**Hand-over after the customer visit: foam toy airplane**

The customer sells hobby goods to schools, clubs and families, for ages 14 and up. They want a foam toy airplane with a propeller and two wheels. It flies free, without any control from the ground, and lands on its wheels. They expect to sell 100,000 a year.

What they need:

- **No batteries, charger or electronics.** The user gets it ready by hand, and no finger should have to push with more than 1 N.
- **Flight:** at least 10 s from a level hand launch, in a sports hall or outdoors in light wind. It should go on gliding when the power is used up. The halls have 7 m under the ceiling.
- **Size:** span no more than 500 mm and length no more than 450 mm, for the display shelf.
- **Flying mass:** no more than 32 g, because it will hit people and walls.
- **Holding:** the body must stand a 10 N pinch between finger and thumb. The holding hand must not touch anything that moves or can snap back.
- **Misuse:** some users will put in twice the energy the leaflet allows. Nothing may break when they do.
- **Landing:** with the body level on its wheels, the propeller must clear the floor by at least 25 mm.
- **Upkeep:** whatever wears out must be replaceable at home, by hand, with no tool that isn't in the box.
- **Assembly at home:** anyone who takes the wing off must not be able to fix it back the wrong way round.

It doesn't have to fit any other product.

The maker is a toy factory that works in foam and small plastic mouldings. One limit on tooling: their heated foam dies take no sheet thinner than 3 mm.

## Design

## What 32 g and 10 s ask for

I aim for 28 g, which weighs 0.275 N. A wing of 454 mm span and 80 mm chord has about 3.47 dm² seen from above, so the loading is 8 g/dm². At a lift coefficient of 0.8 it flies at √(2 × 0.275 / (1.2 × 0.0347 × 0.8)) ≈ 4 m/s.

With a drag of about 0.07 N, 8 s of powered flight takes 0.07 × 4 × 8 ≈ 2.2 J. A small propeller wastes about half, so the store must give some 4.4 J.

## Where the energy sits, and what surrounds it

| Choice | Taken | Alternative | Why it loses |
|---|---|---|---|
| Energy store | Twisted rubber, 2.8 g | Coiled steel spring | At 1,500 MPa it stores σ²/6E ≈ 1.9 mJ/mm³, or 0.24 J/g; 4.4 J takes 18 g of the 32 |
| Place of the rubber | Inside the body | Along an open stick | The holding hand touches the wound rubber |
| Body | One moulding, open below, closed by a glued panel | Two half shells | Two large moulds, and a seam along the back |
| Wing | One sheet pressed to shape | Two flat panels butted at the middle | The glue joint sits where bending is greatest, and there is no camber |
| Propeller drive | One-way step on the hub | Propeller fixed to the shaft | In the glide the spent rubber holds the propeller back |

## Rubber, turns and overwinding

The motor is a loop of four strands of 2.4 × 1 mm, 300 mm long unstretched. The hooks are 318 mm apart, so it hangs with 6% stretch and stays on them when run down.

I rate it at 250 turns. At two safe turns per millimetre it takes 600, and I use 600 as the misuse case. I estimate that at 6 N of pull and 12 N mm of torque, still to be measured.

The propeller is 148 mm across with 130 mm pitch. At 4 m/s it turns at least 4 / 0.13 = 31 times a second, so 250 turns last 8 s at most. The glide must supply the rest.

## A foam box for pinch and twist

The body is 27 mm wide at the grip. Between the stepped ends and above the belly panel, its sides are 4.1 to 5.2 mm thick, thickest where the hand holds it.

The channel is moulded from below, which leaves a trough that twists easily. Just ahead of the tailplane its torsion constant is about 2,100 mm⁴ (Σbt³/3). With the 3.2 mm belly panel glued in, it is 4A²/Σ(s/t) = 4 × 303² / 17 ≈ 21,600 mm⁴, ten times as much.

## Angles that fly it without a pilot

- The wing has 14.8° of dihedral a side, to roll it level. It sits 5.5° nose up.
- The tailplane sits 1.3° nose up. With 99 cm² at 213 mm behind the wing, its volume coefficient is about 0.76.
- The shaft points 4° down against zooming, and 2° left against the roll from the propeller's torque.
- Moulded seats and a drilled bearing set these angles, so nobody has to adjust them in assembly.
- The retainer's pegs are off centre. The holes of a reversed wing miss them by 7 mm, unless the wing is slid that far forward.

## The line of pull, from nose to tail

The rubber pulls the shaft's bent tang against the hub, the hub against a washer, and the washer against the nose bearing. The bearing is thereby pulled home into the cowl. The hub bears on the washer with a 3.9 mm² land, at 6 / 3.9 = 1.5 MPa. The washer bears on about 3.1 mm² of the bearing's rounded tip, at 1.9 MPa.

At the rear, the rubber pulls the tail cap onto the body's square end, which also stops it turning. The stem of its hook is about 2.25 × 2.8 mm at the weakest place, and the pull acts 3.1 mm above its middle. Bending and tension give 6 × 3.1 / 2.94 + 6 / 6.3 ≈ 7 MPa. The torque adds about 4 MPa of shear. Polypropylene yields at about 31 MPa.

On the hub's front, a ramp of 1 mm lead ends in a step. The tang bears on the step during winding and powered flight. In the glide the ramp lifts the tang, and the propeller freewheels.

## Materials and processes at 100,000 a year

| Piece | Material | Process | What it asks of the shape |
|---|---|---|---|
| Fuselage | Polystyrene bead foam, 35 kg/m³ | Steam mould | Channel open below, 1.5° draft on the sides, walls over 3 mm |
| Wing, belly panel | Polystyrene foam sheet, 50 kg/m³, 3.2 mm | Die-cut, then hot-pressed | One thickness; 3.2 mm is the stock sheet just above the dies' limit |
| Tailplane, fin | The same foam, 2 mm | Die-cut | Flat, so the 3 mm limit doesn't apply |
| Cowl | HIPS | Moulded | 1 mm walls, 1.4 mm face for nose landings; gear grooves open to the rear |
| Wing retainer | HIPS | Moulded | Bar and pegs lie in the parting |
| Nose bearing | Acetal | Moulded, bore drilled in a jig | One slide for the snap fingers |
| Propeller | PP | Moulded, gate countersunk away | Pulled along the shaft |
| Spinner | PP | Moulded | Slotted skirt springs off the core |
| Tail cap | PP, which bears the rubber's oil | Moulded | Hook formed through a window in the end wall, without a slide |
| Wheels | PP | Moulded | Parted on the middle plane |
| Shaft; gear wire; threading hook | 301 spring steel, 1.0 mm; 0.8 mm; 0.8 mm | Wire bending | Last bends of shaft and gear made after fitting |

The rubber and the 1.1 × 3.2 × 0.3 mm brass washer are bought.

## Changing the rubber by hand

The tail cap is a dry push fit, 0.15 mm tight a side. The nose bearing clicks in with a bead that is ramped both ways. Both pull out by hand and bring the hooks into the open. A 400 mm threading hook, packed loose, draws the new loop through the body.

## Order of assembly

1. Glue the belly panel into the fuselage.
2. Put the wheels on the gear wire and bend its ends round into closed eyes, since bare ends that are only turned up can stab at any age. Slide the wire's tongue into the cowl from behind, and glue the cowl to the nose. The panel's front edge now shuts the wire in.
3. Tape on the tailplane and glue in the fin.
4. Tape on the wing and push in the retainer.
5. Thread propeller, washer and bearing onto the shaft, bend its hook, and press on the spinner.
6. Hang the rubber on the tail cap, draw it forward, push the cap on, hang the rubber on the shaft and click in the bearing.

## Check against the brief

| Target | Verdict |
|---|---|
| No batteries or electronics | Met |
| Finger force up to 1 N | Met for winding: 12 N mm at 40 mm from the shaft is 0.3 N, about 0.4 N with friction, even overwound. Not met for a new rubber: the bearing's four snap fingers bend 0.4 mm at about 2 N each (3EIδ/L³), so clicking it in takes some 5 N. It needs a lower bead and thinner fingers; the push on the tail cap and the retainer has to be measured |
| Flight of 10 s or more | To be tested, and at risk: I estimate 10 s, good to a quarter, and only on all 250 turns. If it falls short in the hall or in light wind, the rated turns and the clutch's torque must rise, as far as ceiling and wing allow |
| Glides on | Freewheel provided; glide and landing on the wheels to be tested |
| Under a 7 m ceiling | To be tested; estimated height 4.7 m on 250 turns |
| Span up to 500 mm | Met: 454 mm |
| Length up to 450 mm | Met: about 400 mm |
| Mass up to 32 g | Met: 28 g, which leaves 4 g for the clutch and the wing's key |
| Pinch of 10 N | To be tested; estimated to crack at 13 N |
| Hand clear of parts that move or can snap back | Met: the rubber is enclosed, and the blades turn about 125 mm ahead of the thickest walls, where the hand holds |
| Twice the energy | Not met: the rear hook holds by the sum above, but the wing is at risk; to be tested with the clutch named below |
| Propeller 25 mm off the floor | Met: about 52 mm |
| Rubber changed by hand | Met, with the threading hook from the box. The drive and the tail cap with its skid wear too; they come out whole by hand, but spares have to be offered, and fresh tape for a wing that has been taken off |
| Wing can't be reversed | Not met: the retainer's pegs miss a reversed wing's holes by 7 mm, but sliding the wing that far forward, over the front edge of its seat, brings both holes over those in the body. Tape alone could also hold the wing the wrong way round, and a retainer turned round with the wing fits its holes and can be pushed into fresh foam. Wing and body need a key that keeps a reversed wing off the tape and the pegs out of the body, wherever the wing is slid, to be tested by hand. Two lugs in line won't do: a reversed wing slid along the body brings them over the same two pockets |

Weak spots, all still open:

- Nothing limits winding. Overwound, the airplane zooms past the vertical, and if it stands on the floor the torque can tip it over. The drive needs a clutch that, however rubber and clutch vary, slips above the torque of 250 turns and below the one that endangers the wing; both have to be measured. It adds some mass at the nose, so the tailplane's seat must be set anew for the glide.
- The wing has no spar. I estimate that it starts to twist itself up at 8.6 m/s or more, against 6.5 m/s on 250 turns. Overwound, the airplane may reach 9 m/s, which the clutch has to prevent.
- A hard landing that pushes the wheels 60 mm back leaves a set in the wire and the cowl's grooves. How far a landing pushes them has to be worked out; if it is that far, the gear needs thicker wire and stronger rails.

The model below doesn't have the clutch, the tailplane's new seat, the wing's key or the bearing's easier snap yet, and all four hold up its release.

design.py (build123d, millimetres) builds the pieces and their assembly, and ends with product, the parts list, where each made piece names the folder of its shop programs. Its other words: bodies: what moves as one, the first standing still; joins: how the copies of a body hold; joints: a tree, each at 0 in the pose drawn; flexible: thin and springy; stops: copies that meet at the end of a range; rolls: how it runs on the floor; springs: their two ends; order: each copy with the way it comes from, and how far; show: about six seconds of the product at work; set: formed after fitting; along: threaded on before the wire is fixed; beside: lies by the product; in_place: wound, tied or threaded where it sits; yearly: how many are made in a year; spec: the ratings, loads, sizes and flows of such a product.

FILE: design.py
"""Rubber-powered foam model airplane. Body axes: x forward from the cowl's rear edge, z up from the nose bearing."""
from math import asin, atan2, cos, degrees, hypot, pi, radians, sin, tan

from build123d import *


# Fuselage
SIDE_DRAFT, SHOULDER, KEEL, CROWN = 1.5, 4, -36, 34
BACK = [(0, 10.8), (-38.5, 14), (-58, 26.5), (-131, 26.5), (-162, 5.5), (-235, -4.5), (-329, -9.5)]
BACK_RADII = [6, 16, 20, 40, 800]
BELLY = [(0, -21.5), (-25, -29), (-50, -32.5), (-100, -34.5), (-165, -34.5), (-255, -31.5), (-329, -29.5)]
PLAN = [(10, 11.3), (-40, 13), (-100, 13.5), (-170, 12.8), (-275, 10.2), (-340, 8.8)]  # x, half width at the keel
CHANNEL_PLAN = [(12, 6.7), (-40, 8), (-100, 8.3), (-170, 8.2), (-275, 6.1), (-340, 4.7)]  # thickest walls at the grip
CHANNEL_ROOF = [(20, 4.6), (-25, 9), (-70, 5), (-160, 0.5), (-235, -8.5), (-275, -13), (-292, -15), (-350, -16.5)]
PANEL_FRONT, LEDGE = -3.8, 1  # belly panel and its rebate
SPIGOT, GRIP = 7, 0.15  # stepped foam ends inside cowl and tail cap; the cap squeezes its end by GRIP a side

# Cowl and tail cap: x, half width, top, bottom, shoulder radius
WALL, FACE_WALL, DRAFT = 1, 1.4, 0.6  # the cowl's face takes the knock of a nose landing
FACE_X, TAIL_X, END_X = 20.5, BACK[-1][0], -339
COWL = [(0, 11.4, BACK[0][1], BELLY[0][1], SHOULDER), (10, 10.6, 9.8, -17.5, 5.5), (FACE_X, 9.3, 8.6, -11, 7)]
CAP = [(TAIL_X, 9, -10.2, BELLY[-1][1], SHOULDER), (END_X, 8.7, -10.6, -29.1, 5)]
RAIL, RAIL_LIP, RAIL_HALF, GROOVE = 0.8, 1.5, 4.9, 0.95  # gear seat
POST_X, POST_Z, THROAT, THROAT_R, HOOK_LIP, HOOK_STEM, KEEL_PLATE = -318, -21.5, 3.4, 1.8, 6, 2.8, 2.5  # rear hook
SKID_Z, SKID_R = -32, 3

# Flying surfaces
SHEET, CHORD, PANEL_SPAN, DIHEDRAL, CREASE_R, EDGE_R = 2, 80, 232, 14.8, 8, 1
PRESSED = 3.2  # wing and belly panel are hot-pressed from 1/8 inch sheet; the wing's edges are rounded thinner
CAMBER_X, CAMBER_R, DROOP = 13, 100, 9  # a gentle bend behind the leading edge
WING_X, WING_Z, WING_TILT = -100.5, 19, 5.5
WING_TIP = [(CHORD / 2, 183), (31, 210), (15, 226), (-5, PANEL_SPAN), (-24, 227), (-35.5, 214), (-CHORD / 2, 194)]
BUTTON_PITCH, BUTTON_D, BAR_D = 23, 4.4, 3.4
PEG_D, PEG_LENGTH, PEG_X = 3, 11, (-4.5, BUTTON_PITCH / 2)  # off centre, so that a reversed wing's holes miss those in the body, unless it is slid 7 mm forward
TAIL_SEAT, TAIL_LE, TAIL_HALF, NOTCH_X = -10, -275, 92, -323
TAIL_TILT = 1.3  # it trims the glide with the balance point at 40% of the chord
TAILPLANE = [(TAIL_LE, 0), (-286, TAIL_HALF), (-333, TAIL_HALF), (-338, 20), (NOTCH_X, 0)]
FIN = [(-278, 0), (-310, 76.5), (-346, 79.5), (-350.5, 63.5), (-350, 2), (NOTCH_X - 1, 2), (NOTCH_X, 0)]  # x, height over the tailplane
TAB_X, TAB_LENGTH, TAB_DEPTH = -305, 24, 4.5

# Drive: places along the shaft
DOWN_THRUST, LEFT_THRUST = 4, 2  # against the zoom, and the left-handed propeller's roll to the right
SHAFT_D, SHAFT_R, BORE, PLAY, HOOK_X, HOOK, TANG = 1, 2, 1.1, 0.2, 1, 4, 3.8
FLANGE_D, FLANGE, SNOUT_D, SNOUT_X, DISH_D, DISH = 12.5, 1.5, 4, 26, 10.5, 0.2
PLUG_D, PLUG, PLUG_END, TUBE_D, TUBE_END, SLIT, KEY = 9, 6, 12.3, 3.6, 14.8, 2.5, 3.4
BARB, BEAD, PRESS = 0.4, 0.22, 0.1
WASHER_D, WASHER_BORE, WASHER = 3.2, 1.1, 0.3  # M1 washer
HUB_D, HUB_BOSS, HUB_BACK, HUB_WEB, HUB_SEAT, HUB_FRONT = 9, SNOUT_X + WASHER + 0.1, 29.5, 36, 38.5, 40
GATE_SINK_D = 2.3  # the countersink that takes the propeller's gate off its thrust face
RAMP_IN, RAMP_OUT, RAMP_LEAD = 2.2, 3.7, 1  # freewheel
SPINNER_D, SPINNER_BACK, DOME_X, SLOT_W, SLOT_X = 11.2, 28, 41.5, 6, 38
PROP_R, PITCH, ROOT_ANGLE, BLADE_X, RAKE, BLADE_CAMBER_R, PROP_POSE = 74, 130, 50, 33, 2.5, 50, 12
BLADE_ROOT, BLADE_TIP = 1.9, 0.9
MID_CHORD = 2  # the blade's middle leads its radial line; the camber crests there, so that the chord has the full pitch
BLADE = [(3.6, -2.1), (12, -3.9), (23, -7), (35, -11.3), (47, -15), (59, -15.2), (68, -12), (PROP_R, -3),
         (68, 7), (59, 10.3), (47, 11.3), (35, 9.2), (23, 5.2), (12, 2.2), (3.6, 1.3)]  # outline seen along the shaft
BAND_W, BAND_T = 2.4, 2  # two turns of 2.4 x 1 strip

# Landing gear
WIRE_D, WIRE_R, GEAR_X, GEAR_HALF = 0.8, 1.6, -3, 4.8
GEAR_TOP, TONGUE_X, TONGUE_HALF = -15.5, 10, 4.3  # the wire's top loop is bent forward into a tongue
AXLE_X, AXLE_Z, HALF_TRACK, AXLE, NECK, EYE = -10.5, -116, 29, 9, 2, 4
WHEEL_D, TYRE, WHEEL_HUB_D, WHEEL_HUB, HOLES, HOLE_D, HOLE_CIRCLE = 22.5, 3.2, 3.4, 5, 6, 2.6, 11

# Loose wire that draws a new rubber through the body
THREADER, THREADER_HOOK, THREADER_GRIP = 400, 4, 12
ON_FLOOR = Pos(-275, -85, WIRE_D / 2) * Rot(0, 0, 80)

# The model sits on its wheels and tail skid
BASE, DROP = AXLE_X - TAIL_X, SKID_Z - AXLE_Z
SIT = degrees(atan2(DROP, BASE) + asin((WHEEL_D / 2 - SKID_R) / hypot(BASE, DROP)))
BODY = Pos(0, 0, WHEEL_D / 2) * Rot(0, -SIT, 0) * Pos(-AXLE_X, 0, -AXLE_Z)
WING = Pos(WING_X, 0, WING_Z) * Rot(0, -WING_TILT, 0)
TAIL = Pos(TAIL_X, 0, TAIL_SEAT) * Rot(0, -TAIL_TILT, 0) * Pos(-TAIL_X, 0, 0)
CREASE = Axis((0, 0, CREASE_R + PRESSED), (1, 0, 0))
BAR = WING * Pos(0, 0, PRESSED + 1.4)
BUTTONS = [(BAR * Pos(x, 0, 0)).position for x in (-BUTTON_PITCH / 2, BUTTON_PITCH / 2)]
PEGS = [(BAR * Pos(x, 0, 0)).position for x in PEG_X]
THRUST = Pos(FACE_X + FLANGE, 0, 0) * Rot(0, DOWN_THRUST, LEFT_THRUST) * Pos(-FACE_X - FLANGE, 0, 0)
MOTOR_FRONT = (THRUST * Pos(HOOK_X - HOOK + SHAFT_R * (2 ** 0.5 - 1) + SHAFT_D / 2, 0, 0)).position
MOTOR_REAR = Vector(POST_X - KEEL_PLATE / 2, 0, POST_Z)
MOTOR_RUN = MOTOR_FRONT - MOTOR_REAR
MOTOR = Plane(MOTOR_REAR + MOTOR_RUN / 2, MOTOR_RUN, MOTOR_RUN.cross(Vector(0, 1, 0))).location
ON_BASE = (Align.CENTER, Align.MIN)


def fairing(rows, inset=0):
    """Round-shouldered body through the rows."""
    with BuildPart() as body:
        for x, half, top, bottom, radius in rows:
            with BuildSketch(Plane.YZ.offset(x)) as section:
                with Locations((0, bottom + inset)):
                    Trapezoid(2 * (half - inset), top - bottom - 2 * inset, 90 - SIDE_DRAFT, align=ON_BASE)
                fillet(section.vertices().group_by(Axis.Y)[-1], radius - inset)
                fillet(section.vertices().group_by(Axis.Y)[0], 1 - inset / 2)
        loft()
    return body.part


def sides(plan):
    """Upright body between two drafted sides."""
    with BuildPart() as body:
        for z in (KEEL, CROWN):
            edge = [(x, y - (z - KEEL) * tan(radians(SIDE_DRAFT))) for x, y in plan]
            with BuildSketch(Plane.XY.offset(z)):
                with BuildLine():
                    left, right = Spline(edge), Spline([(x, -y) for x, y in edge])
                    Line(left @ 0, right @ 0)
                    Line(left @ 1, right @ 1)
                make_face()
        loft()
    return body.part


def channel():
    """Room for the rubber, open along the belly"""
    with BuildPart() as room:
        with BuildSketch(Plane.XZ):
            Polygon(*CHANNEL_ROOF, (CHANNEL_ROOF[-1][0], KEEL), (CHANNEL_ROOF[0][0], KEEL), align=None)
        extrude(amount=20, both=True)
        add(sides(CHANNEL_PLAN), mode=Mode.INTERSECT)
    return room.part


def belly_strip(below, wider):
    """What closes the channel along the belly"""
    with BuildPart() as strip:
        with BuildSketch(Plane.XZ):
            with BuildLine():
                low, high = Spline([(x, z - below) for x, z in BELLY]), Spline([(x, z + PRESSED) for x, z in BELLY])
                Line(low @ 0, high @ 0)
                Line(low @ 1, high @ 1)
            make_face()
        extrude(amount=20, both=True)
        add(sides([(x, y + wider) for x, y in CHANNEL_PLAN]), mode=Mode.INTERSECT)
    return strip.part


def wing_section(thickness, over=PLAY):
    """Flat behind, and bent down toward the leading edge; it reaches over both edges."""
    with BuildSketch(Plane.XZ) as section:
        with BuildLine():
            ends, half = [], CHORD / 2 + over
            for z in (0, thickness):
                Line((-half, z), (CAMBER_X, z))
                bend = JernArc((CAMBER_X, z), (1, 0), CAMBER_R + z, -DROOP)
                ends.append(PolarLine(bend @ 1, half - (bend @ 1).X, -DROOP, length_mode=LengthMode.HORIZONTAL) @ 1)
            Line(ends)
            Line((-half, 0), (-half, thickness))
        make_face()
    return section.sketch


def make_fuselage():
    wing_seat = extrude(wing_section(15), 20, both=True).rotate(CREASE, DIHEDRAL).split(Plane.ZX)
    with BuildPart() as fuselage:
        with BuildSketch(Plane.XZ):
            with BuildLine():
                FilletPolyline(BACK, radius=BACK_RADII)
                Spline(BELLY)
                Line(BACK[0], BELLY[0])
                Line(BACK[-1], BELLY[-1])
            make_face()
        extrude(amount=20, both=True)
        add(sides(PLAN), mode=Mode.INTERSECT)
        back = fuselage.faces().filter_by(lambda face: face.normal_at().Z > 0.5)
        fillet(back.edges().filter_by(lambda edge: abs(edge.center().Y) > 1), SHOULDER)
        for rows, inset, way in ((COWL, WALL, 1), (CAP, WALL - GRIP, -1)):
            add(fairing(rows, inset).split(Plane((rows[0][0] + way * SPIGOT, 0, 0), z_dir=(-way, 0, 0))))
        add(channel(), mode=Mode.SUBTRACT)
        add(belly_strip(1, LEDGE), mode=Mode.SUBTRACT)
        # Seats for wing and tailplane
        add([WING * wing_seat, WING * wing_seat.mirror(Plane.XZ)], mode=Mode.SUBTRACT)
        with Locations(TAIL * Pos(TAIL_LE, 0, 0)):
            Box(80, 30, 10, align=(Align.MAX, *ON_BASE), mode=Mode.SUBTRACT)
        # Blind slot for the fin and tight holes for the retainer's pegs
        with BuildSketch(Plane(TAIL)):
            with Locations((TAB_X, 0)):
                Rectangle(TAB_LENGTH + PLAY, SHEET + PLAY / 2)
        extrude(amount=SHEET - TAB_DEPTH - PLAY, taper=2, mode=Mode.SUBTRACT)
        with Locations(PEGS):
            Cone(PEG_D / 2 - 0.3, PEG_D / 2 - 0.1, PEG_LENGTH + 0.5, align=(Align.CENTER, Align.CENTER, Align.MAX), mode=Mode.SUBTRACT)
    return fuselage.part


def make_belly_panel():
    """It closes the body into a box from the gear to the tail cap, against the hand's pinch and the motor's torque"""
    with BuildPart() as panel:
        add(belly_strip(0, LEDGE - PLAY / 4))
        split(bisect_by=Plane.YZ.offset(PANEL_FRONT), keep=Keep.BOTTOM)
    return panel.part


def panel_outline():
    with BuildSketch() as outline:
        with BuildLine():
            Spline(WING_TIP, tangents=((0, 1), (0, -1)))
            Polyline(WING_TIP[0], (CHORD / 2, 0), (-CHORD / 2, 0), WING_TIP[-1])
        make_face()
    return outline.sketch


def make_wing():
    with BuildPart() as panel:
        extrude(wing_section(PRESSED), -PANEL_SPAN - 5)
        extrude(panel_outline(), 10, both=True, mode=Mode.INTERSECT)
        skin = panel.faces().filter_by(lambda face: abs(face.normal_at().Z) > 0.9)
        rim = (panel.faces() - skin).sort_by(Axis.Y)[1:]
        fillet([edge for edge in rim.edges() if edge in skin.edges()], EDGE_R)
    with BuildPart() as wing:
        revolve(panel.faces().sort_by(Axis.Y)[0], CREASE, DIHEDRAL)
        add(panel.part.rotate(CREASE, DIHEDRAL))
        mirror(about=Plane.XZ)
        with Locations([(x, 0) for x in PEG_X]):
            Hole((PEG_D + PLAY) / 2)
    return wing.part


def make_wing_retainer():
    rear, front = BUTTONS
    with BuildPart() as retainer:
        with Locations(BUTTONS):
            Cylinder(BUTTON_D / 2, BAR_D + 0.4)
        fillet(retainer.edges().filter_by(GeomType.CIRCLE), 1.2)
        with BuildSketch(Plane(rear, z_dir=front - rear)):
            Circle(BAR_D / 2)
        extrude(amount=BUTTON_PITCH)
        for peg in PEGS:  # barbed pegs
            with BuildSketch(Plane(peg, x_dir=(1, 0, 0), z_dir=(0, -1, 0))):
                Polygon((0, -PEG_LENGTH), (0.7, -PEG_LENGTH), (PEG_D / 2 + BARB, 2.5 - PEG_LENGTH), (PEG_D / 2, 2.6 - PEG_LENGTH),
                        (PEG_D / 2, 0), (0, 0), align=None)
            revolve(axis=Axis(peg, (0, 0, 1)))
    return retainer.part


def make_tailplane():
    with BuildPart() as tailplane:
        with BuildSketch() as outline:
            Polygon(*TAILPLANE, *[(x, -y) for x, y in TAILPLANE[-2:0:-1]], align=None)
            corners = outline.vertices().group_by(lambda v: abs(v.Y))
            fillet(corners[2], 7)
            fillet(corners[1], 15)
            fillet(corners[0], 2)
            with Locations((TAB_X, 0)):
                Rectangle(TAB_LENGTH, SHEET, mode=Mode.SUBTRACT)
        extrude(amount=SHEET)
    return tailplane.part


def make_fin():
    with BuildPart() as fin:
        with BuildSketch():
            with BuildLine():
                FilletPolyline(FIN, radius=[15, 5, 25, 3, 1])
                Line(FIN[-1], FIN[0])
            make_face()
            with Locations((TAB_X, 0)):
                RectangleRounded(TAB_LENGTH, 2 * TAB_DEPTH, 1.5)
        extrude(amount=SHEET)
    return fin.part


def make_cowl():
    inside = Plane.YZ.offset(FACE_X - FACE_WALL)
    with BuildPart() as room:
        add(fairing(COWL, WALL))
        split(bisect_by=inside, keep=Keep.BOTTOM)
        fillet(room.faces().sort_by(Axis.X)[-1].edges(), 0.4)
    with BuildPart() as seat:  # two grooved rails on the chin take the gear wire's tongue from behind
        with BuildSketch(Plane.YZ):
            with Locations((RAIL_HALF + RAIL, GEAR_TOP)):
                Rectangle(RAIL + RAIL_LIP, WIRE_D + 2 * WALL, align=(Align.MAX, Align.CENTER))
                Rectangle(RAIL, GEAR_TOP - KEEL - 1, align=Align.MAX)
        extrude(amount=FACE_X - WALL, taper=-DRAFT)
        mirror(about=Plane.XZ)
        with BuildSketch(Plane.YZ):
            with Locations((0, GEAR_TOP)):
                Rectangle(2 * RAIL_HALF, GROOVE)
        extrude(amount=FACE_X, taper=DRAFT, mode=Mode.SUBTRACT)
        with BuildSketch(Plane.XZ):
            Polygon((0, KEEL), (FACE_X, KEEL), *[(x, bottom + WALL / 2) for x, _, _, bottom, _ in COWL[::-1]], align=None)
        extrude(amount=20, both=True, mode=Mode.SUBTRACT)
    with BuildPart() as cowl:
        add(fairing(COWL))
        fillet(cowl.faces().sort_by(Axis.X)[-1].edges(), 0.9)
        add(room.part, mode=Mode.SUBTRACT)
        add(seat.part)
        with BuildSketch(inside):  # collar round the bearing's plug
            Circle(PLUG_D / 2 + WALL)
        extrude(amount=FACE_WALL - PLUG, taper=1)
        with BuildSketch(Plane.YZ.offset(FACE_X)):  # a key lets the plug in one way up only
            Circle(PLUG_D / 2)
            with Locations((PLUG_D / 2, 0)):
                Rectangle(2 * WALL, KEY - PLAY, mode=Mode.SUBTRACT)
        extrude(amount=-PLUG, taper=-DRAFT, mode=Mode.SUBTRACT)
    return cowl.part


def plug_hollow():
    """The groove round the bearing's shaft tube, and the slits that part its plug into four fingers; the wide one takes the key"""
    with BuildPart() as hollow:
        with BuildSketch(Plane.YZ.offset(FACE_X)):
            Circle(PLUG_D / 2 - WALL)
            Rectangle(PLUG_D + 2, SLIT)
            Rectangle(SLIT, PLUG_D + 2)
            Rectangle(PLUG_D / 2 + 1, KEY, align=(Align.MIN, Align.CENTER))
        extrude(amount=-25, taper=-DRAFT)
        middle = (THRUST * Pos((FACE_X + TUBE_END) / 2, 0, 0)).position
        with BuildSketch(Plane.YZ.offset(FACE_X)):
            with Locations((middle.Y, middle.Z)):
                Circle(TUBE_D / 2)
        extrude(amount=TUBE_END - FACE_X, taper=1, mode=Mode.SUBTRACT)
    return hollow.part


def make_nose_bearing(drilled=True):
    plug, front, catch = (PLUG_D - PLAY / 2) / 2, FACE_X + FLANGE, FACE_X - PLUG
    snout = Plane(THRUST * Plane.YZ.offset(SNOUT_X).location)
    with BuildPart() as bearing:
        with BuildSketch() as half:  # the fingers' bead is ramped both ways: the plug clicks in, and pulls out by hand
            Polygon((PLUG_END, 0), (front, 0), (front, FLANGE_D / 2), (FACE_X, FLANGE_D / 2), (FACE_X, plug), (catch, plug),
                    (catch - 0.9, PLUG_D / 2 + BARB), (catch - 1.1, PLUG_D / 2 + BARB), (PLUG_END, plug), align=None)
            fillet(half.vertices().group_by(Axis.X)[-1].sort_by(Axis.Y)[-1], 0.7)
        revolve(axis=Axis.X)
        with BuildSketch(Plane.YZ.offset(front)):  # a raised rim stands round the flange's face
            Circle(DISH_D / 2)
        extrude(amount=-DISH, taper=60, mode=Mode.SUBTRACT)
        with Locations(snout):
            Cone(SNOUT_D / 2, WASHER_D / 2, SNOUT_X - front + 0.5, align=(Align.CENTER, Align.CENTER, Align.MAX))
        fillet(bearing.edges(Select.NEW) + bearing.faces().sort_by(Axis.X)[-1].edges(), 0.5)
        add(plug_hollow(), mode=Mode.SUBTRACT)
        if drilled:
            with Locations(snout):
                Hole(BORE / 2)
    return bearing.part


def blade_stations():
    """Radius and plane of each blade section: its x lies along the chord, its y toward the blade's front."""
    for r in range(3, PROP_R + 9, 9):
        angle = min(atan2(PITCH, 2 * pi * r), radians(ROOT_ANGLE))
        yield r, Plane((BLADE_X + r * tan(radians(RAKE)), r, 0), x_dir=(sin(angle), 0, -cos(angle)), z_dir=(0, -1, 0))


def blade_arc(r, lift):
    """Three points of the camber line at that radius."""
    half = 7 + 14 * sin(pi / 2 * r / 60)
    sag = half ** 2 / (2 * BLADE_CAMBER_R)
    return (MID_CHORD - half, lift - sag), (MID_CHORD, lift), (MID_CHORD + half, lift - sag)


def make_propeller(countersunk=True):
    with BuildPart() as blade:
        for r, plane in blade_stations():
            thick = BLADE_ROOT + (BLADE_TIP - BLADE_ROOT) * r / PROP_R
            with BuildSketch(plane):
                with BuildLine():
                    back, front = ThreePointArc(blade_arc(r, -thick / 2)), ThreePointArc(blade_arc(r, thick / 2))
                    Line(back @ 0, front @ 0)
                    Line(back @ 1, front @ 1)
                make_face()
        loft()
        with BuildSketch(Plane.YZ):
            with BuildLine():
                Spline(BLADE)
                Line(BLADE[-1], BLADE[0])
            make_face()
        extrude(amount=60, mode=Mode.INTERSECT)
    with BuildPart() as ramp:  # it rises from the tang's seat to the driving step
        with BuildLine():
            Helix(RAMP_LEAD, RAMP_LEAD * 0.98, RAMP_OUT, center=(0, 0, HUB_FRONT))
        with BuildSketch(Plane.XZ):
            with Locations((RAMP_IN, HUB_FRONT)):
                Rectangle(RAMP_OUT - RAMP_IN, RAMP_LEAD + 0.3, align=(Align.MIN, Align.MAX))
        sweep(is_frenet=True)
        with Locations((0, 0, HUB_FRONT)):
            Box(HUB_D, SHAFT_D, 3, align=(Align.MIN, *ON_BASE), mode=Mode.SUBTRACT)
    bore, rim = BORE / 2, HUB_D / 2
    with BuildPart() as propeller:
        with BuildSketch():  # cored hub
            Polygon((HUB_BOSS, bore), (HUB_WEB, bore + 0.05), (HUB_WEB, RAMP_IN - 0.2), (HUB_FRONT, RAMP_IN - 0.1),
                    (HUB_FRONT, rim), (HUB_SEAT, rim), (HUB_BACK, rim + 0.1), (HUB_BACK, rim - 1.1),
                    (HUB_WEB - 1.5, rim - 1.2), (HUB_WEB - 1.5, 1.8), (HUB_BOSS, WASHER_D / 2), align=None)
        revolve(axis=Axis.X)
        if countersunk:  # the washer bears on the moulded land round it
            with Locations(Plane((HUB_BOSS, 0, 0), z_dir=(-1, 0, 0))):
                CounterSinkHole(bore, GATE_SINK_D / 2, counter_sink_angle=90)
        add([blade.part, Rot(180, 0, 0) * blade.part])
        add(Rot(90 - PROP_POSE, 0, 0) * Plane.YZ.location * ramp.part)
    return propeller.part


def blade_slots():
    """Room for the blade roots in the spinner's skirt."""
    with BuildPart() as slots:
        with BuildSketch(Plane.YZ.offset(SPINNER_BACK)):
            Rectangle(2 * SPINNER_D, SLOT_W)
        extrude(amount=SLOT_X - SPINNER_BACK, taper=3)
    return slots.part

def make_spinner():
    rim, seat = SPINNER_D / 2, (HUB_D - PRESS) / 2
    dome, room = rim - 0.2, seat - 0.3
    with BuildPart() as spinner:
        with BuildSketch():
            with BuildLine():  # it is pushed on up to a shoulder, and a bead in its skirt catches behind the hub
                Polyline((DOME_X, dome), (SPINNER_BACK, rim), (SPINNER_BACK, seat + 0.25), (HUB_BACK - 0.5, seat + 0.1 - BEAD),
                         (HUB_BACK - PLAY, seat + 0.1), (HUB_SEAT, seat), (HUB_FRONT, seat), (HUB_FRONT, room), (DOME_X, room))
                CenterArc((DOME_X, 0), dome, 0, 90)
                CenterArc((DOME_X, 0), room, 0, 90)
                Line((DOME_X + room, 0), (DOME_X + dome, 0))
            make_face()
        revolve(axis=Axis.X)
        add(blade_slots(), mode=Mode.SUBTRACT)
    return spinner.part


def wire(points, diameter, radius):
    with BuildPart() as rod:
        with BuildLine():
            FilletPolyline(points, radius=radius)
        with BuildSketch(Plane(points[0], z_dir=points[1] - points[0])):
            Circle(diameter / 2)
        sweep()
    return rod.part

def shaft_points():
    """Corners of the shaft, from its driving tang to its diamond hook"""
    front = HUB_FRONT + SHAFT_D / 2
    hook = [(HOOK_X + HOOK * x, HOOK * z) for x, z in ((1, 0), (0, 1), (-1, 0), (0, -1), (0.6, -0.4))]
    return [Vector(x, 0, z) for x, z in [(front, TANG), (front, 0), *hook]]


def make_propeller_shaft():
    return wire(shaft_points(), SHAFT_D, SHAFT_R)


def gear_points(ends_bent=True):
    """Corners of the gear wire, from one end to the other."""
    inner, outer = HALF_TRACK - AXLE / 2, HALF_TRACK + AXLE / 2
    tip = WIRE_D / 2 + PLAY  # each end is bent round into an eye, and its tip stops at the wire
    end = [(AXLE_X - x, outer, AXLE_Z + z) for x, z in ((0, 0), (0, NECK + EYE), (EYE, NECK + EYE), (EYE, NECK), (tip, NECK))]
    if not ends_bent:
        end = [(AXLE_X, outer + NECK + 4 * EYE - tip - 4 * WIRE_R * (2 - pi / 2), AXLE_Z)]
    left = [(TONGUE_X, TONGUE_HALF, GEAR_TOP), (GEAR_X, GEAR_HALF, GEAR_TOP), (AXLE_X, inner, AXLE_Z), *end]
    return [Vector(x, -y, z) for x, y, z in left[::-1]] + [Vector(p) for p in left]


def make_gear_wire():
    return wire(gear_points(), WIRE_D, WIRE_R)


def threader_points():
    """Corners of the threading hook, from its point to its finger loop"""
    return [Vector(p) for p in [(8, THREADER_HOOK), (0, THREADER_HOOK), (0, 0), (THREADER, 0), (THREADER, THREADER_GRIP),
                                (THREADER - 2 * THREADER_GRIP, 2 * WIRE_D)]]


def make_threading_hook():
    return wire(threader_points(), WIRE_D, WIRE_R)


def make_wheel():
    with BuildPart() as wheel:
        Torus((WHEEL_D - TYRE) / 2, TYRE / 2)
        Cylinder((WHEEL_D - TYRE) / 2, 1.2)
        with BuildSketch():
            Circle(WHEEL_HUB_D / 2)
        extrude(amount=WHEEL_HUB / 2, both=True, taper=5)
        fillet(wheel.faces().filter_by(Plane.XY).sort_by(SortBy.AREA)[-2:].edges(), 0.4)
        Hole((WIRE_D + PLAY) / 2)
        with PolarLocations(HOLE_CIRCLE / 2, HOLES):
            Hole(HOLE_D / 2)
    return wheel.part


def make_tail_cap():
    mouth, floor = Plane.YZ.offset(TAIL_X), CAP[0][3]
    low, high = POST_Z - THROAT / 2, POST_Z + THROAT / 2
    with BuildPart() as keel:  # the rear hook stands out of the cap's mouth, and the tail skid under it
        with BuildSketch(Plane.XZ):
            with BuildLine():
                skid = CenterArc((TAIL_X, SKID_Z), SKID_R, 220, 140)
                Polyline(skid @ 1, (TAIL_X + SKID_R, floor - 0.6), (TAIL_X, floor - PLAY), (TAIL_X, floor + 0.5), (TAIL_X - 8, floor + 0.7), skid @ 0)
            make_face()
            with BuildLine():
                hook = FilletPolyline((TAIL_X, low - HOOK_STEM), (POST_X + 3, low - HOOK_STEM), (POST_X + 3, high + 2), (TAIL_X, high + 2), radius=3)
                Line(hook @ 0, hook @ 1)
            make_face()
        extrude(amount=KEEL_PLATE, both=True)
        with BuildSketch():
            with Locations((TAIL_X, 0)):
                Polygon((-90, 0), (0, -KEEL_PLATE / 2), (90, 0), (0, KEEL_PLATE / 2), align=None)
        extrude(amount=2 * KEEL, mode=Mode.INTERSECT)
    with BuildPart() as rib:  # from the hook to the end wall
        with BuildSketch(mouth):
            with Locations((0, low)):
                Rectangle(KEEL_PLATE, low - floor, align=(Align.CENTER, Align.MAX))
        extrude(amount=END_X + WALL / 2 - TAIL_X, taper=-DRAFT)
        add(fairing(CAP, WALL / 2), mode=Mode.INTERSECT)
    with BuildPart() as room:
        add(fairing(CAP, WALL))
        split(bisect_by=Plane.YZ.offset(END_X + WALL))
        fillet(room.faces().sort_by(Axis.X)[0].edges(), 0.4)
    with BuildPart() as cap:
        add(fairing(CAP))
        fillet(cap.faces().sort_by(Axis.X)[0].edges(), 0.9)
        add(room.part, mode=Mode.SUBTRACT)
        add([keel.part, rib.part])
        add(hook_throat(), mode=Mode.SUBTRACT)
    return cap.part


def hook_throat():
    """The hook's throat behind its rounded post, and the window in the end wall through which it is moulded"""
    with BuildPart() as post:  # it blends into stem and lip, and cradles the rubber
        with Locations((POST_X, 0, POST_Z)):
            Cylinder(KEEL_PLATE / 2 + THROAT_R, 2 * THROAT)
            Torus(KEEL_PLATE / 2 + THROAT_R, THROAT_R, mode=Mode.SUBTRACT)
    with BuildPart() as throat:
        for x, z in ((POST_X, POST_Z), (POST_X - HOOK_LIP, POST_Z + 2.5)):
            with BuildSketch(Plane.YZ.offset(x)):
                with Locations((0, z)):
                    Rectangle(3, THROAT)
            extrude(amount=END_X - x, taper=-1)
        add(post.part, mode=Mode.SUBTRACT)
    return throat.part


def make_thrust_washer():
    with BuildPart() as washer:  # stock M1 washer
        with BuildSketch(Plane.YZ):
            Circle(WASHER_D / 2)
            Circle(WASHER_BORE / 2, mode=Mode.SUBTRACT)
        extrude(amount=WASHER)
    return washer.part


def make_rubber_motor():
    length = MOTOR_RUN.length
    with BuildPart() as motor:  # run down, it is stretched 6%: it stays on its hooks, and the propeller can freewheel
        with BuildSketch():
            SlotOverall(length + 2 * BAND_T, KEEL_PLATE + 2 * BAND_T)
            SlotOverall(length, KEEL_PLATE, mode=Mode.SUBTRACT)
        extrude(amount=BAND_W / 2, both=True)
    return motor.part


def at(*point):
    return list((BODY * Pos(*point)).position)


def way(*direction):
    return list((Rot(0, -SIT, 0) * Pos(*direction)).position)


if __name__ == "__main__":
    wheel = make_wheel()
    assembly = Compound(children=[
        BODY * make_fuselage(),  # Fuselage-1
        BODY * make_belly_panel(),  # Belly panel-1
        BODY * WING * make_wing(),  # Wing-1
        BODY * make_wing_retainer(),  # Wing retainer-1
        BODY * TAIL * make_tailplane(),  # Tailplane-1
        BODY * TAIL * Pos(0, SHEET / 2, SHEET) * Rot(90, 0, 0) * make_fin(),  # Fin-1
        BODY * make_tail_cap(),  # Tail cap-1
        BODY * make_cowl(),  # Cowl-1
        BODY * make_nose_bearing(),  # Nose bearing-1
        BODY * THRUST * make_propeller_shaft(),  # Propeller shaft-1
        BODY * THRUST * Pos(SNOUT_X, 0, 0) * make_thrust_washer(),  # Thrust washer-1
        BODY * THRUST * Rot(PROP_POSE, 0, 0) * make_propeller(),  # Propeller-1
        BODY * THRUST * Rot(PROP_POSE, 0, 0) * make_spinner(),  # Spinner-1
        BODY * MOTOR * make_rubber_motor(),  # Rubber motor-1
        BODY * make_gear_wire(),  # Gear wire-1
        *[BODY * Pos(AXLE_X, y, AXLE_Z) * Rot(90, 0, 0) * wheel for y in (-HALF_TRACK, HALF_TRACK)],  # Wheel
        ON_FLOOR * make_threading_hook(),  # Threading hook-1
    ])

FORWARD, AFT, UP, DOWN = way(1, 0, 0), way(-1, 0, 0), way(0, 0, 1), way(0, 0, -1)
SHAFT_AT, SHAFT_WAY = at(FACE_X + FLANGE, 0, 0), Plane(BODY * THRUST).x_dir
WHITE, BLACK = "#f4f4f6 plastic", "black plastic"
product = {
    "name": "Rubber-powered foam airplane",
    "yearly": 100000,
    "pieces": {
        "Fuselage": {"folder": "fuselage", "material": "foam", "finish": WHITE},
        "Belly panel": {"folder": "belly_panel", "material": "foam", "finish": WHITE},
        "Wing": {"folder": "wing", "material": "foam", "finish": WHITE},
        "Wing retainer": {"folder": "wing_retainer", "material": "HIPS", "finish": WHITE},
        "Tailplane": {"folder": "tailplane", "material": "foam", "finish": WHITE},
        "Fin": {"folder": "fin", "material": "foam", "finish": WHITE},
        "Tail cap": {"folder": "tail_cap", "material": "PP", "finish": WHITE},  # its hook bears the rubber's oil
        "Cowl": {"folder": "cowl", "material": "HIPS", "finish": BLACK},
        "Nose bearing": {"folder": "nose_bearing", "material": "acetal (POM)", "finish": BLACK},
        "Propeller shaft": {"folder": "propeller_shaft", "material": "stainless spring steel 301", "finish": "stainless steel", "set": True},
        "Propeller": {"folder": "propeller", "material": "PP", "finish": BLACK},
        "Spinner": {"folder": "spinner", "material": "PP", "finish": BLACK},
        "Gear wire": {"folder": "gear_wire", "material": "stainless spring steel 301", "finish": "stainless steel", "set": True, "flexible": True},
        "Wheel": {"folder": "wheel", "material": "PP", "finish": BLACK},
        "Threading hook": {"folder": "threading_hook", "material": "stainless spring steel 301", "finish": "stainless steel"},
        "Thrust washer": {"bought": "washer 1.1 x 3.2 x 0.3", "material": "brass C260", "finish": "brass"},
        "Rubber motor": {"bought": "rubber motor, four strands of 2.4 x 1, 300 long unstretched", "material": "rubber NR", "finish": "#d9c08a plastic", "grams": 2.8, "flexible": True},
    },
    "bodies": {"airframe": ["Fuselage-1"], "propeller": ["Propeller-1", "Spinner-1"], "shaft": ["Propeller shaft-1"],
               "right wheel": ["Wheel-1"], "left wheel": ["Wheel-2"]},
    "joins": [
        *[[copy, "Fuselage-1", "glue"] for copy in ("Belly panel-1", "Cowl-1", "Fin-1")],  # solvent-free foam glue
        ["Fin-1", "Tailplane-1", "glue"],
        *[[copy, "Fuselage-1", "glue"] for copy in ("Wing-1", "Tailplane-1")],  # double-sided tape
        ["Wing retainer-1", "Fuselage-1", "press"],  # its barbs bite into the foam
        ["Tail cap-1", "Fuselage-1", "press"],  # pushed on dry; it pulls off by hand with the rear hook
        ["Nose bearing-1", "Cowl-1", "snap"],  # it pulls out by hand with the front hook
        ["Gear wire-1", "Cowl-1", "clamp"],  # the tongue springs outward into the grooves, and the belly panel shuts them
        ["Spinner-1", "Propeller-1", "press"]],  # the fit centres it, and its bead holds it
    "beside": ["Threading hook-1"],
    # The rubber works in torsion: 250 turns for a flight; overwound to 600, 12 N mm and 6 N of pull; drawn without its twist
    "springs": [{"copy": "Rubber motor-1", "from": ["airframe", at(*MOTOR_REAR)], "to": ["shaft", at(*MOTOR_FRONT)]}],
    "joints": [
        {"name": "propeller", "type": "hinge", "on": "airframe", "moves": "propeller", "at": SHAFT_AT, "axis": list(SHAFT_WAY)},
        # One climb of the ramp; the tang then drops off the step and climbs again, without end
        {"name": "freewheel", "type": "screw", "on": "propeller", "moves": "shaft", "at": SHAFT_AT, "axis": list(SHAFT_WAY), "pitch": RAMP_LEAD, "range": [0, 330]},
        *[{"name": name, "type": "hinge", "on": "airframe", "moves": name, "at": at(AXLE_X, y, AXLE_Z), "axis": [0, 1, 0]}
          for name, y in (("right wheel", -HALF_TRACK), ("left wheel", HALF_TRACK))]],
    "stops": [{"joint": "freewheel", "at": 0, "between": ["Propeller shaft-1", "Propeller-1"]}],
    "rolls": {"along": [1, 0, 0], "wheels": [["right wheel", "Wheel-1"], ["left wheel", "Wheel-2"]]},
    "order": [
        {"put": ["Fuselage-1"]},
        {"put": ["Belly panel-1"], "from": DOWN, "travel": 15},
        {"group": "nose", "steps": [  # the axle ends are bent round into eyes once the wheels are on
            {"put": ["Gear wire-1"]},
            {"put": ["Wheel-1"], "from": [0, -1, 0], "travel": 20},
            {"put": ["Wheel-2"], "from": [0, 1, 0], "travel": 20},
            {"put": ["Cowl-1"], "from": FORWARD, "travel": 20}]},
        {"put": ["@nose"], "from": FORWARD, "travel": 30},
        *[{"put": [copy], "from": UP, "travel": 30} for copy in ("Tailplane-1", "Fin-1", "Wing-1", "Wing retainer-1")],
        {"group": "drive", "steps": [  # all but the spinner go on over the shaft's straight rear end, which is then bent to its hook
            {"put": ["Propeller shaft-1"]},
            *[{"put": [copy], "from": list(-SHAFT_WAY), "travel": 60} for copy in ("Propeller-1", "Thrust washer-1", "Nose bearing-1")],
            {"put": ["Spinner-1"], "from": list(SHAFT_WAY), "travel": 20}]},
        {"put": ["Tail cap-1"], "from": AFT, "travel": 40},
        {"put": ["@drive"], "path": [way(FACE_X - PLUG_END + 0.5, 0, 0), way(0, -MOTOR_FRONT.Y, -MOTOR_FRONT.Z), way(20, 0, 0)]},
        # With cap and plug drawn out: hung on the cap's hook, pulled out through the nose with the threading hook, and hung on the shaft
        {"put": ["Rubber motor-1"], "in_place": "threaded"},
        {"put": ["Threading hook-1"], "from": [0, 1, 0], "travel": THREADER}],
    "show": [{"move": {"propeller": 1800}, "seconds": 2.5},
             {"move": {"propeller": 0, "roll": 250}, "seconds": 2.5, "steady": True},
             {"move": {"propeller": -300, "freewheel": 300, "roll": 300}, "seconds": 1}],
    "spec": {"size": [400, 450, None], "grams": 28,  # as it flies, without the threading hook
             "loads": [{"on": "Tail cap-1", "newtons": 6, "way": FORWARD, "at": at(*MOTOR_REAR)},  # the overwound motor's pull
                       {"on": "Propeller shaft-1", "newtons": 6, "way": AFT, "at": at(*MOTOR_FRONT)},
                       {"joint": "propeller", "newton_metres": 0.012}]},
}
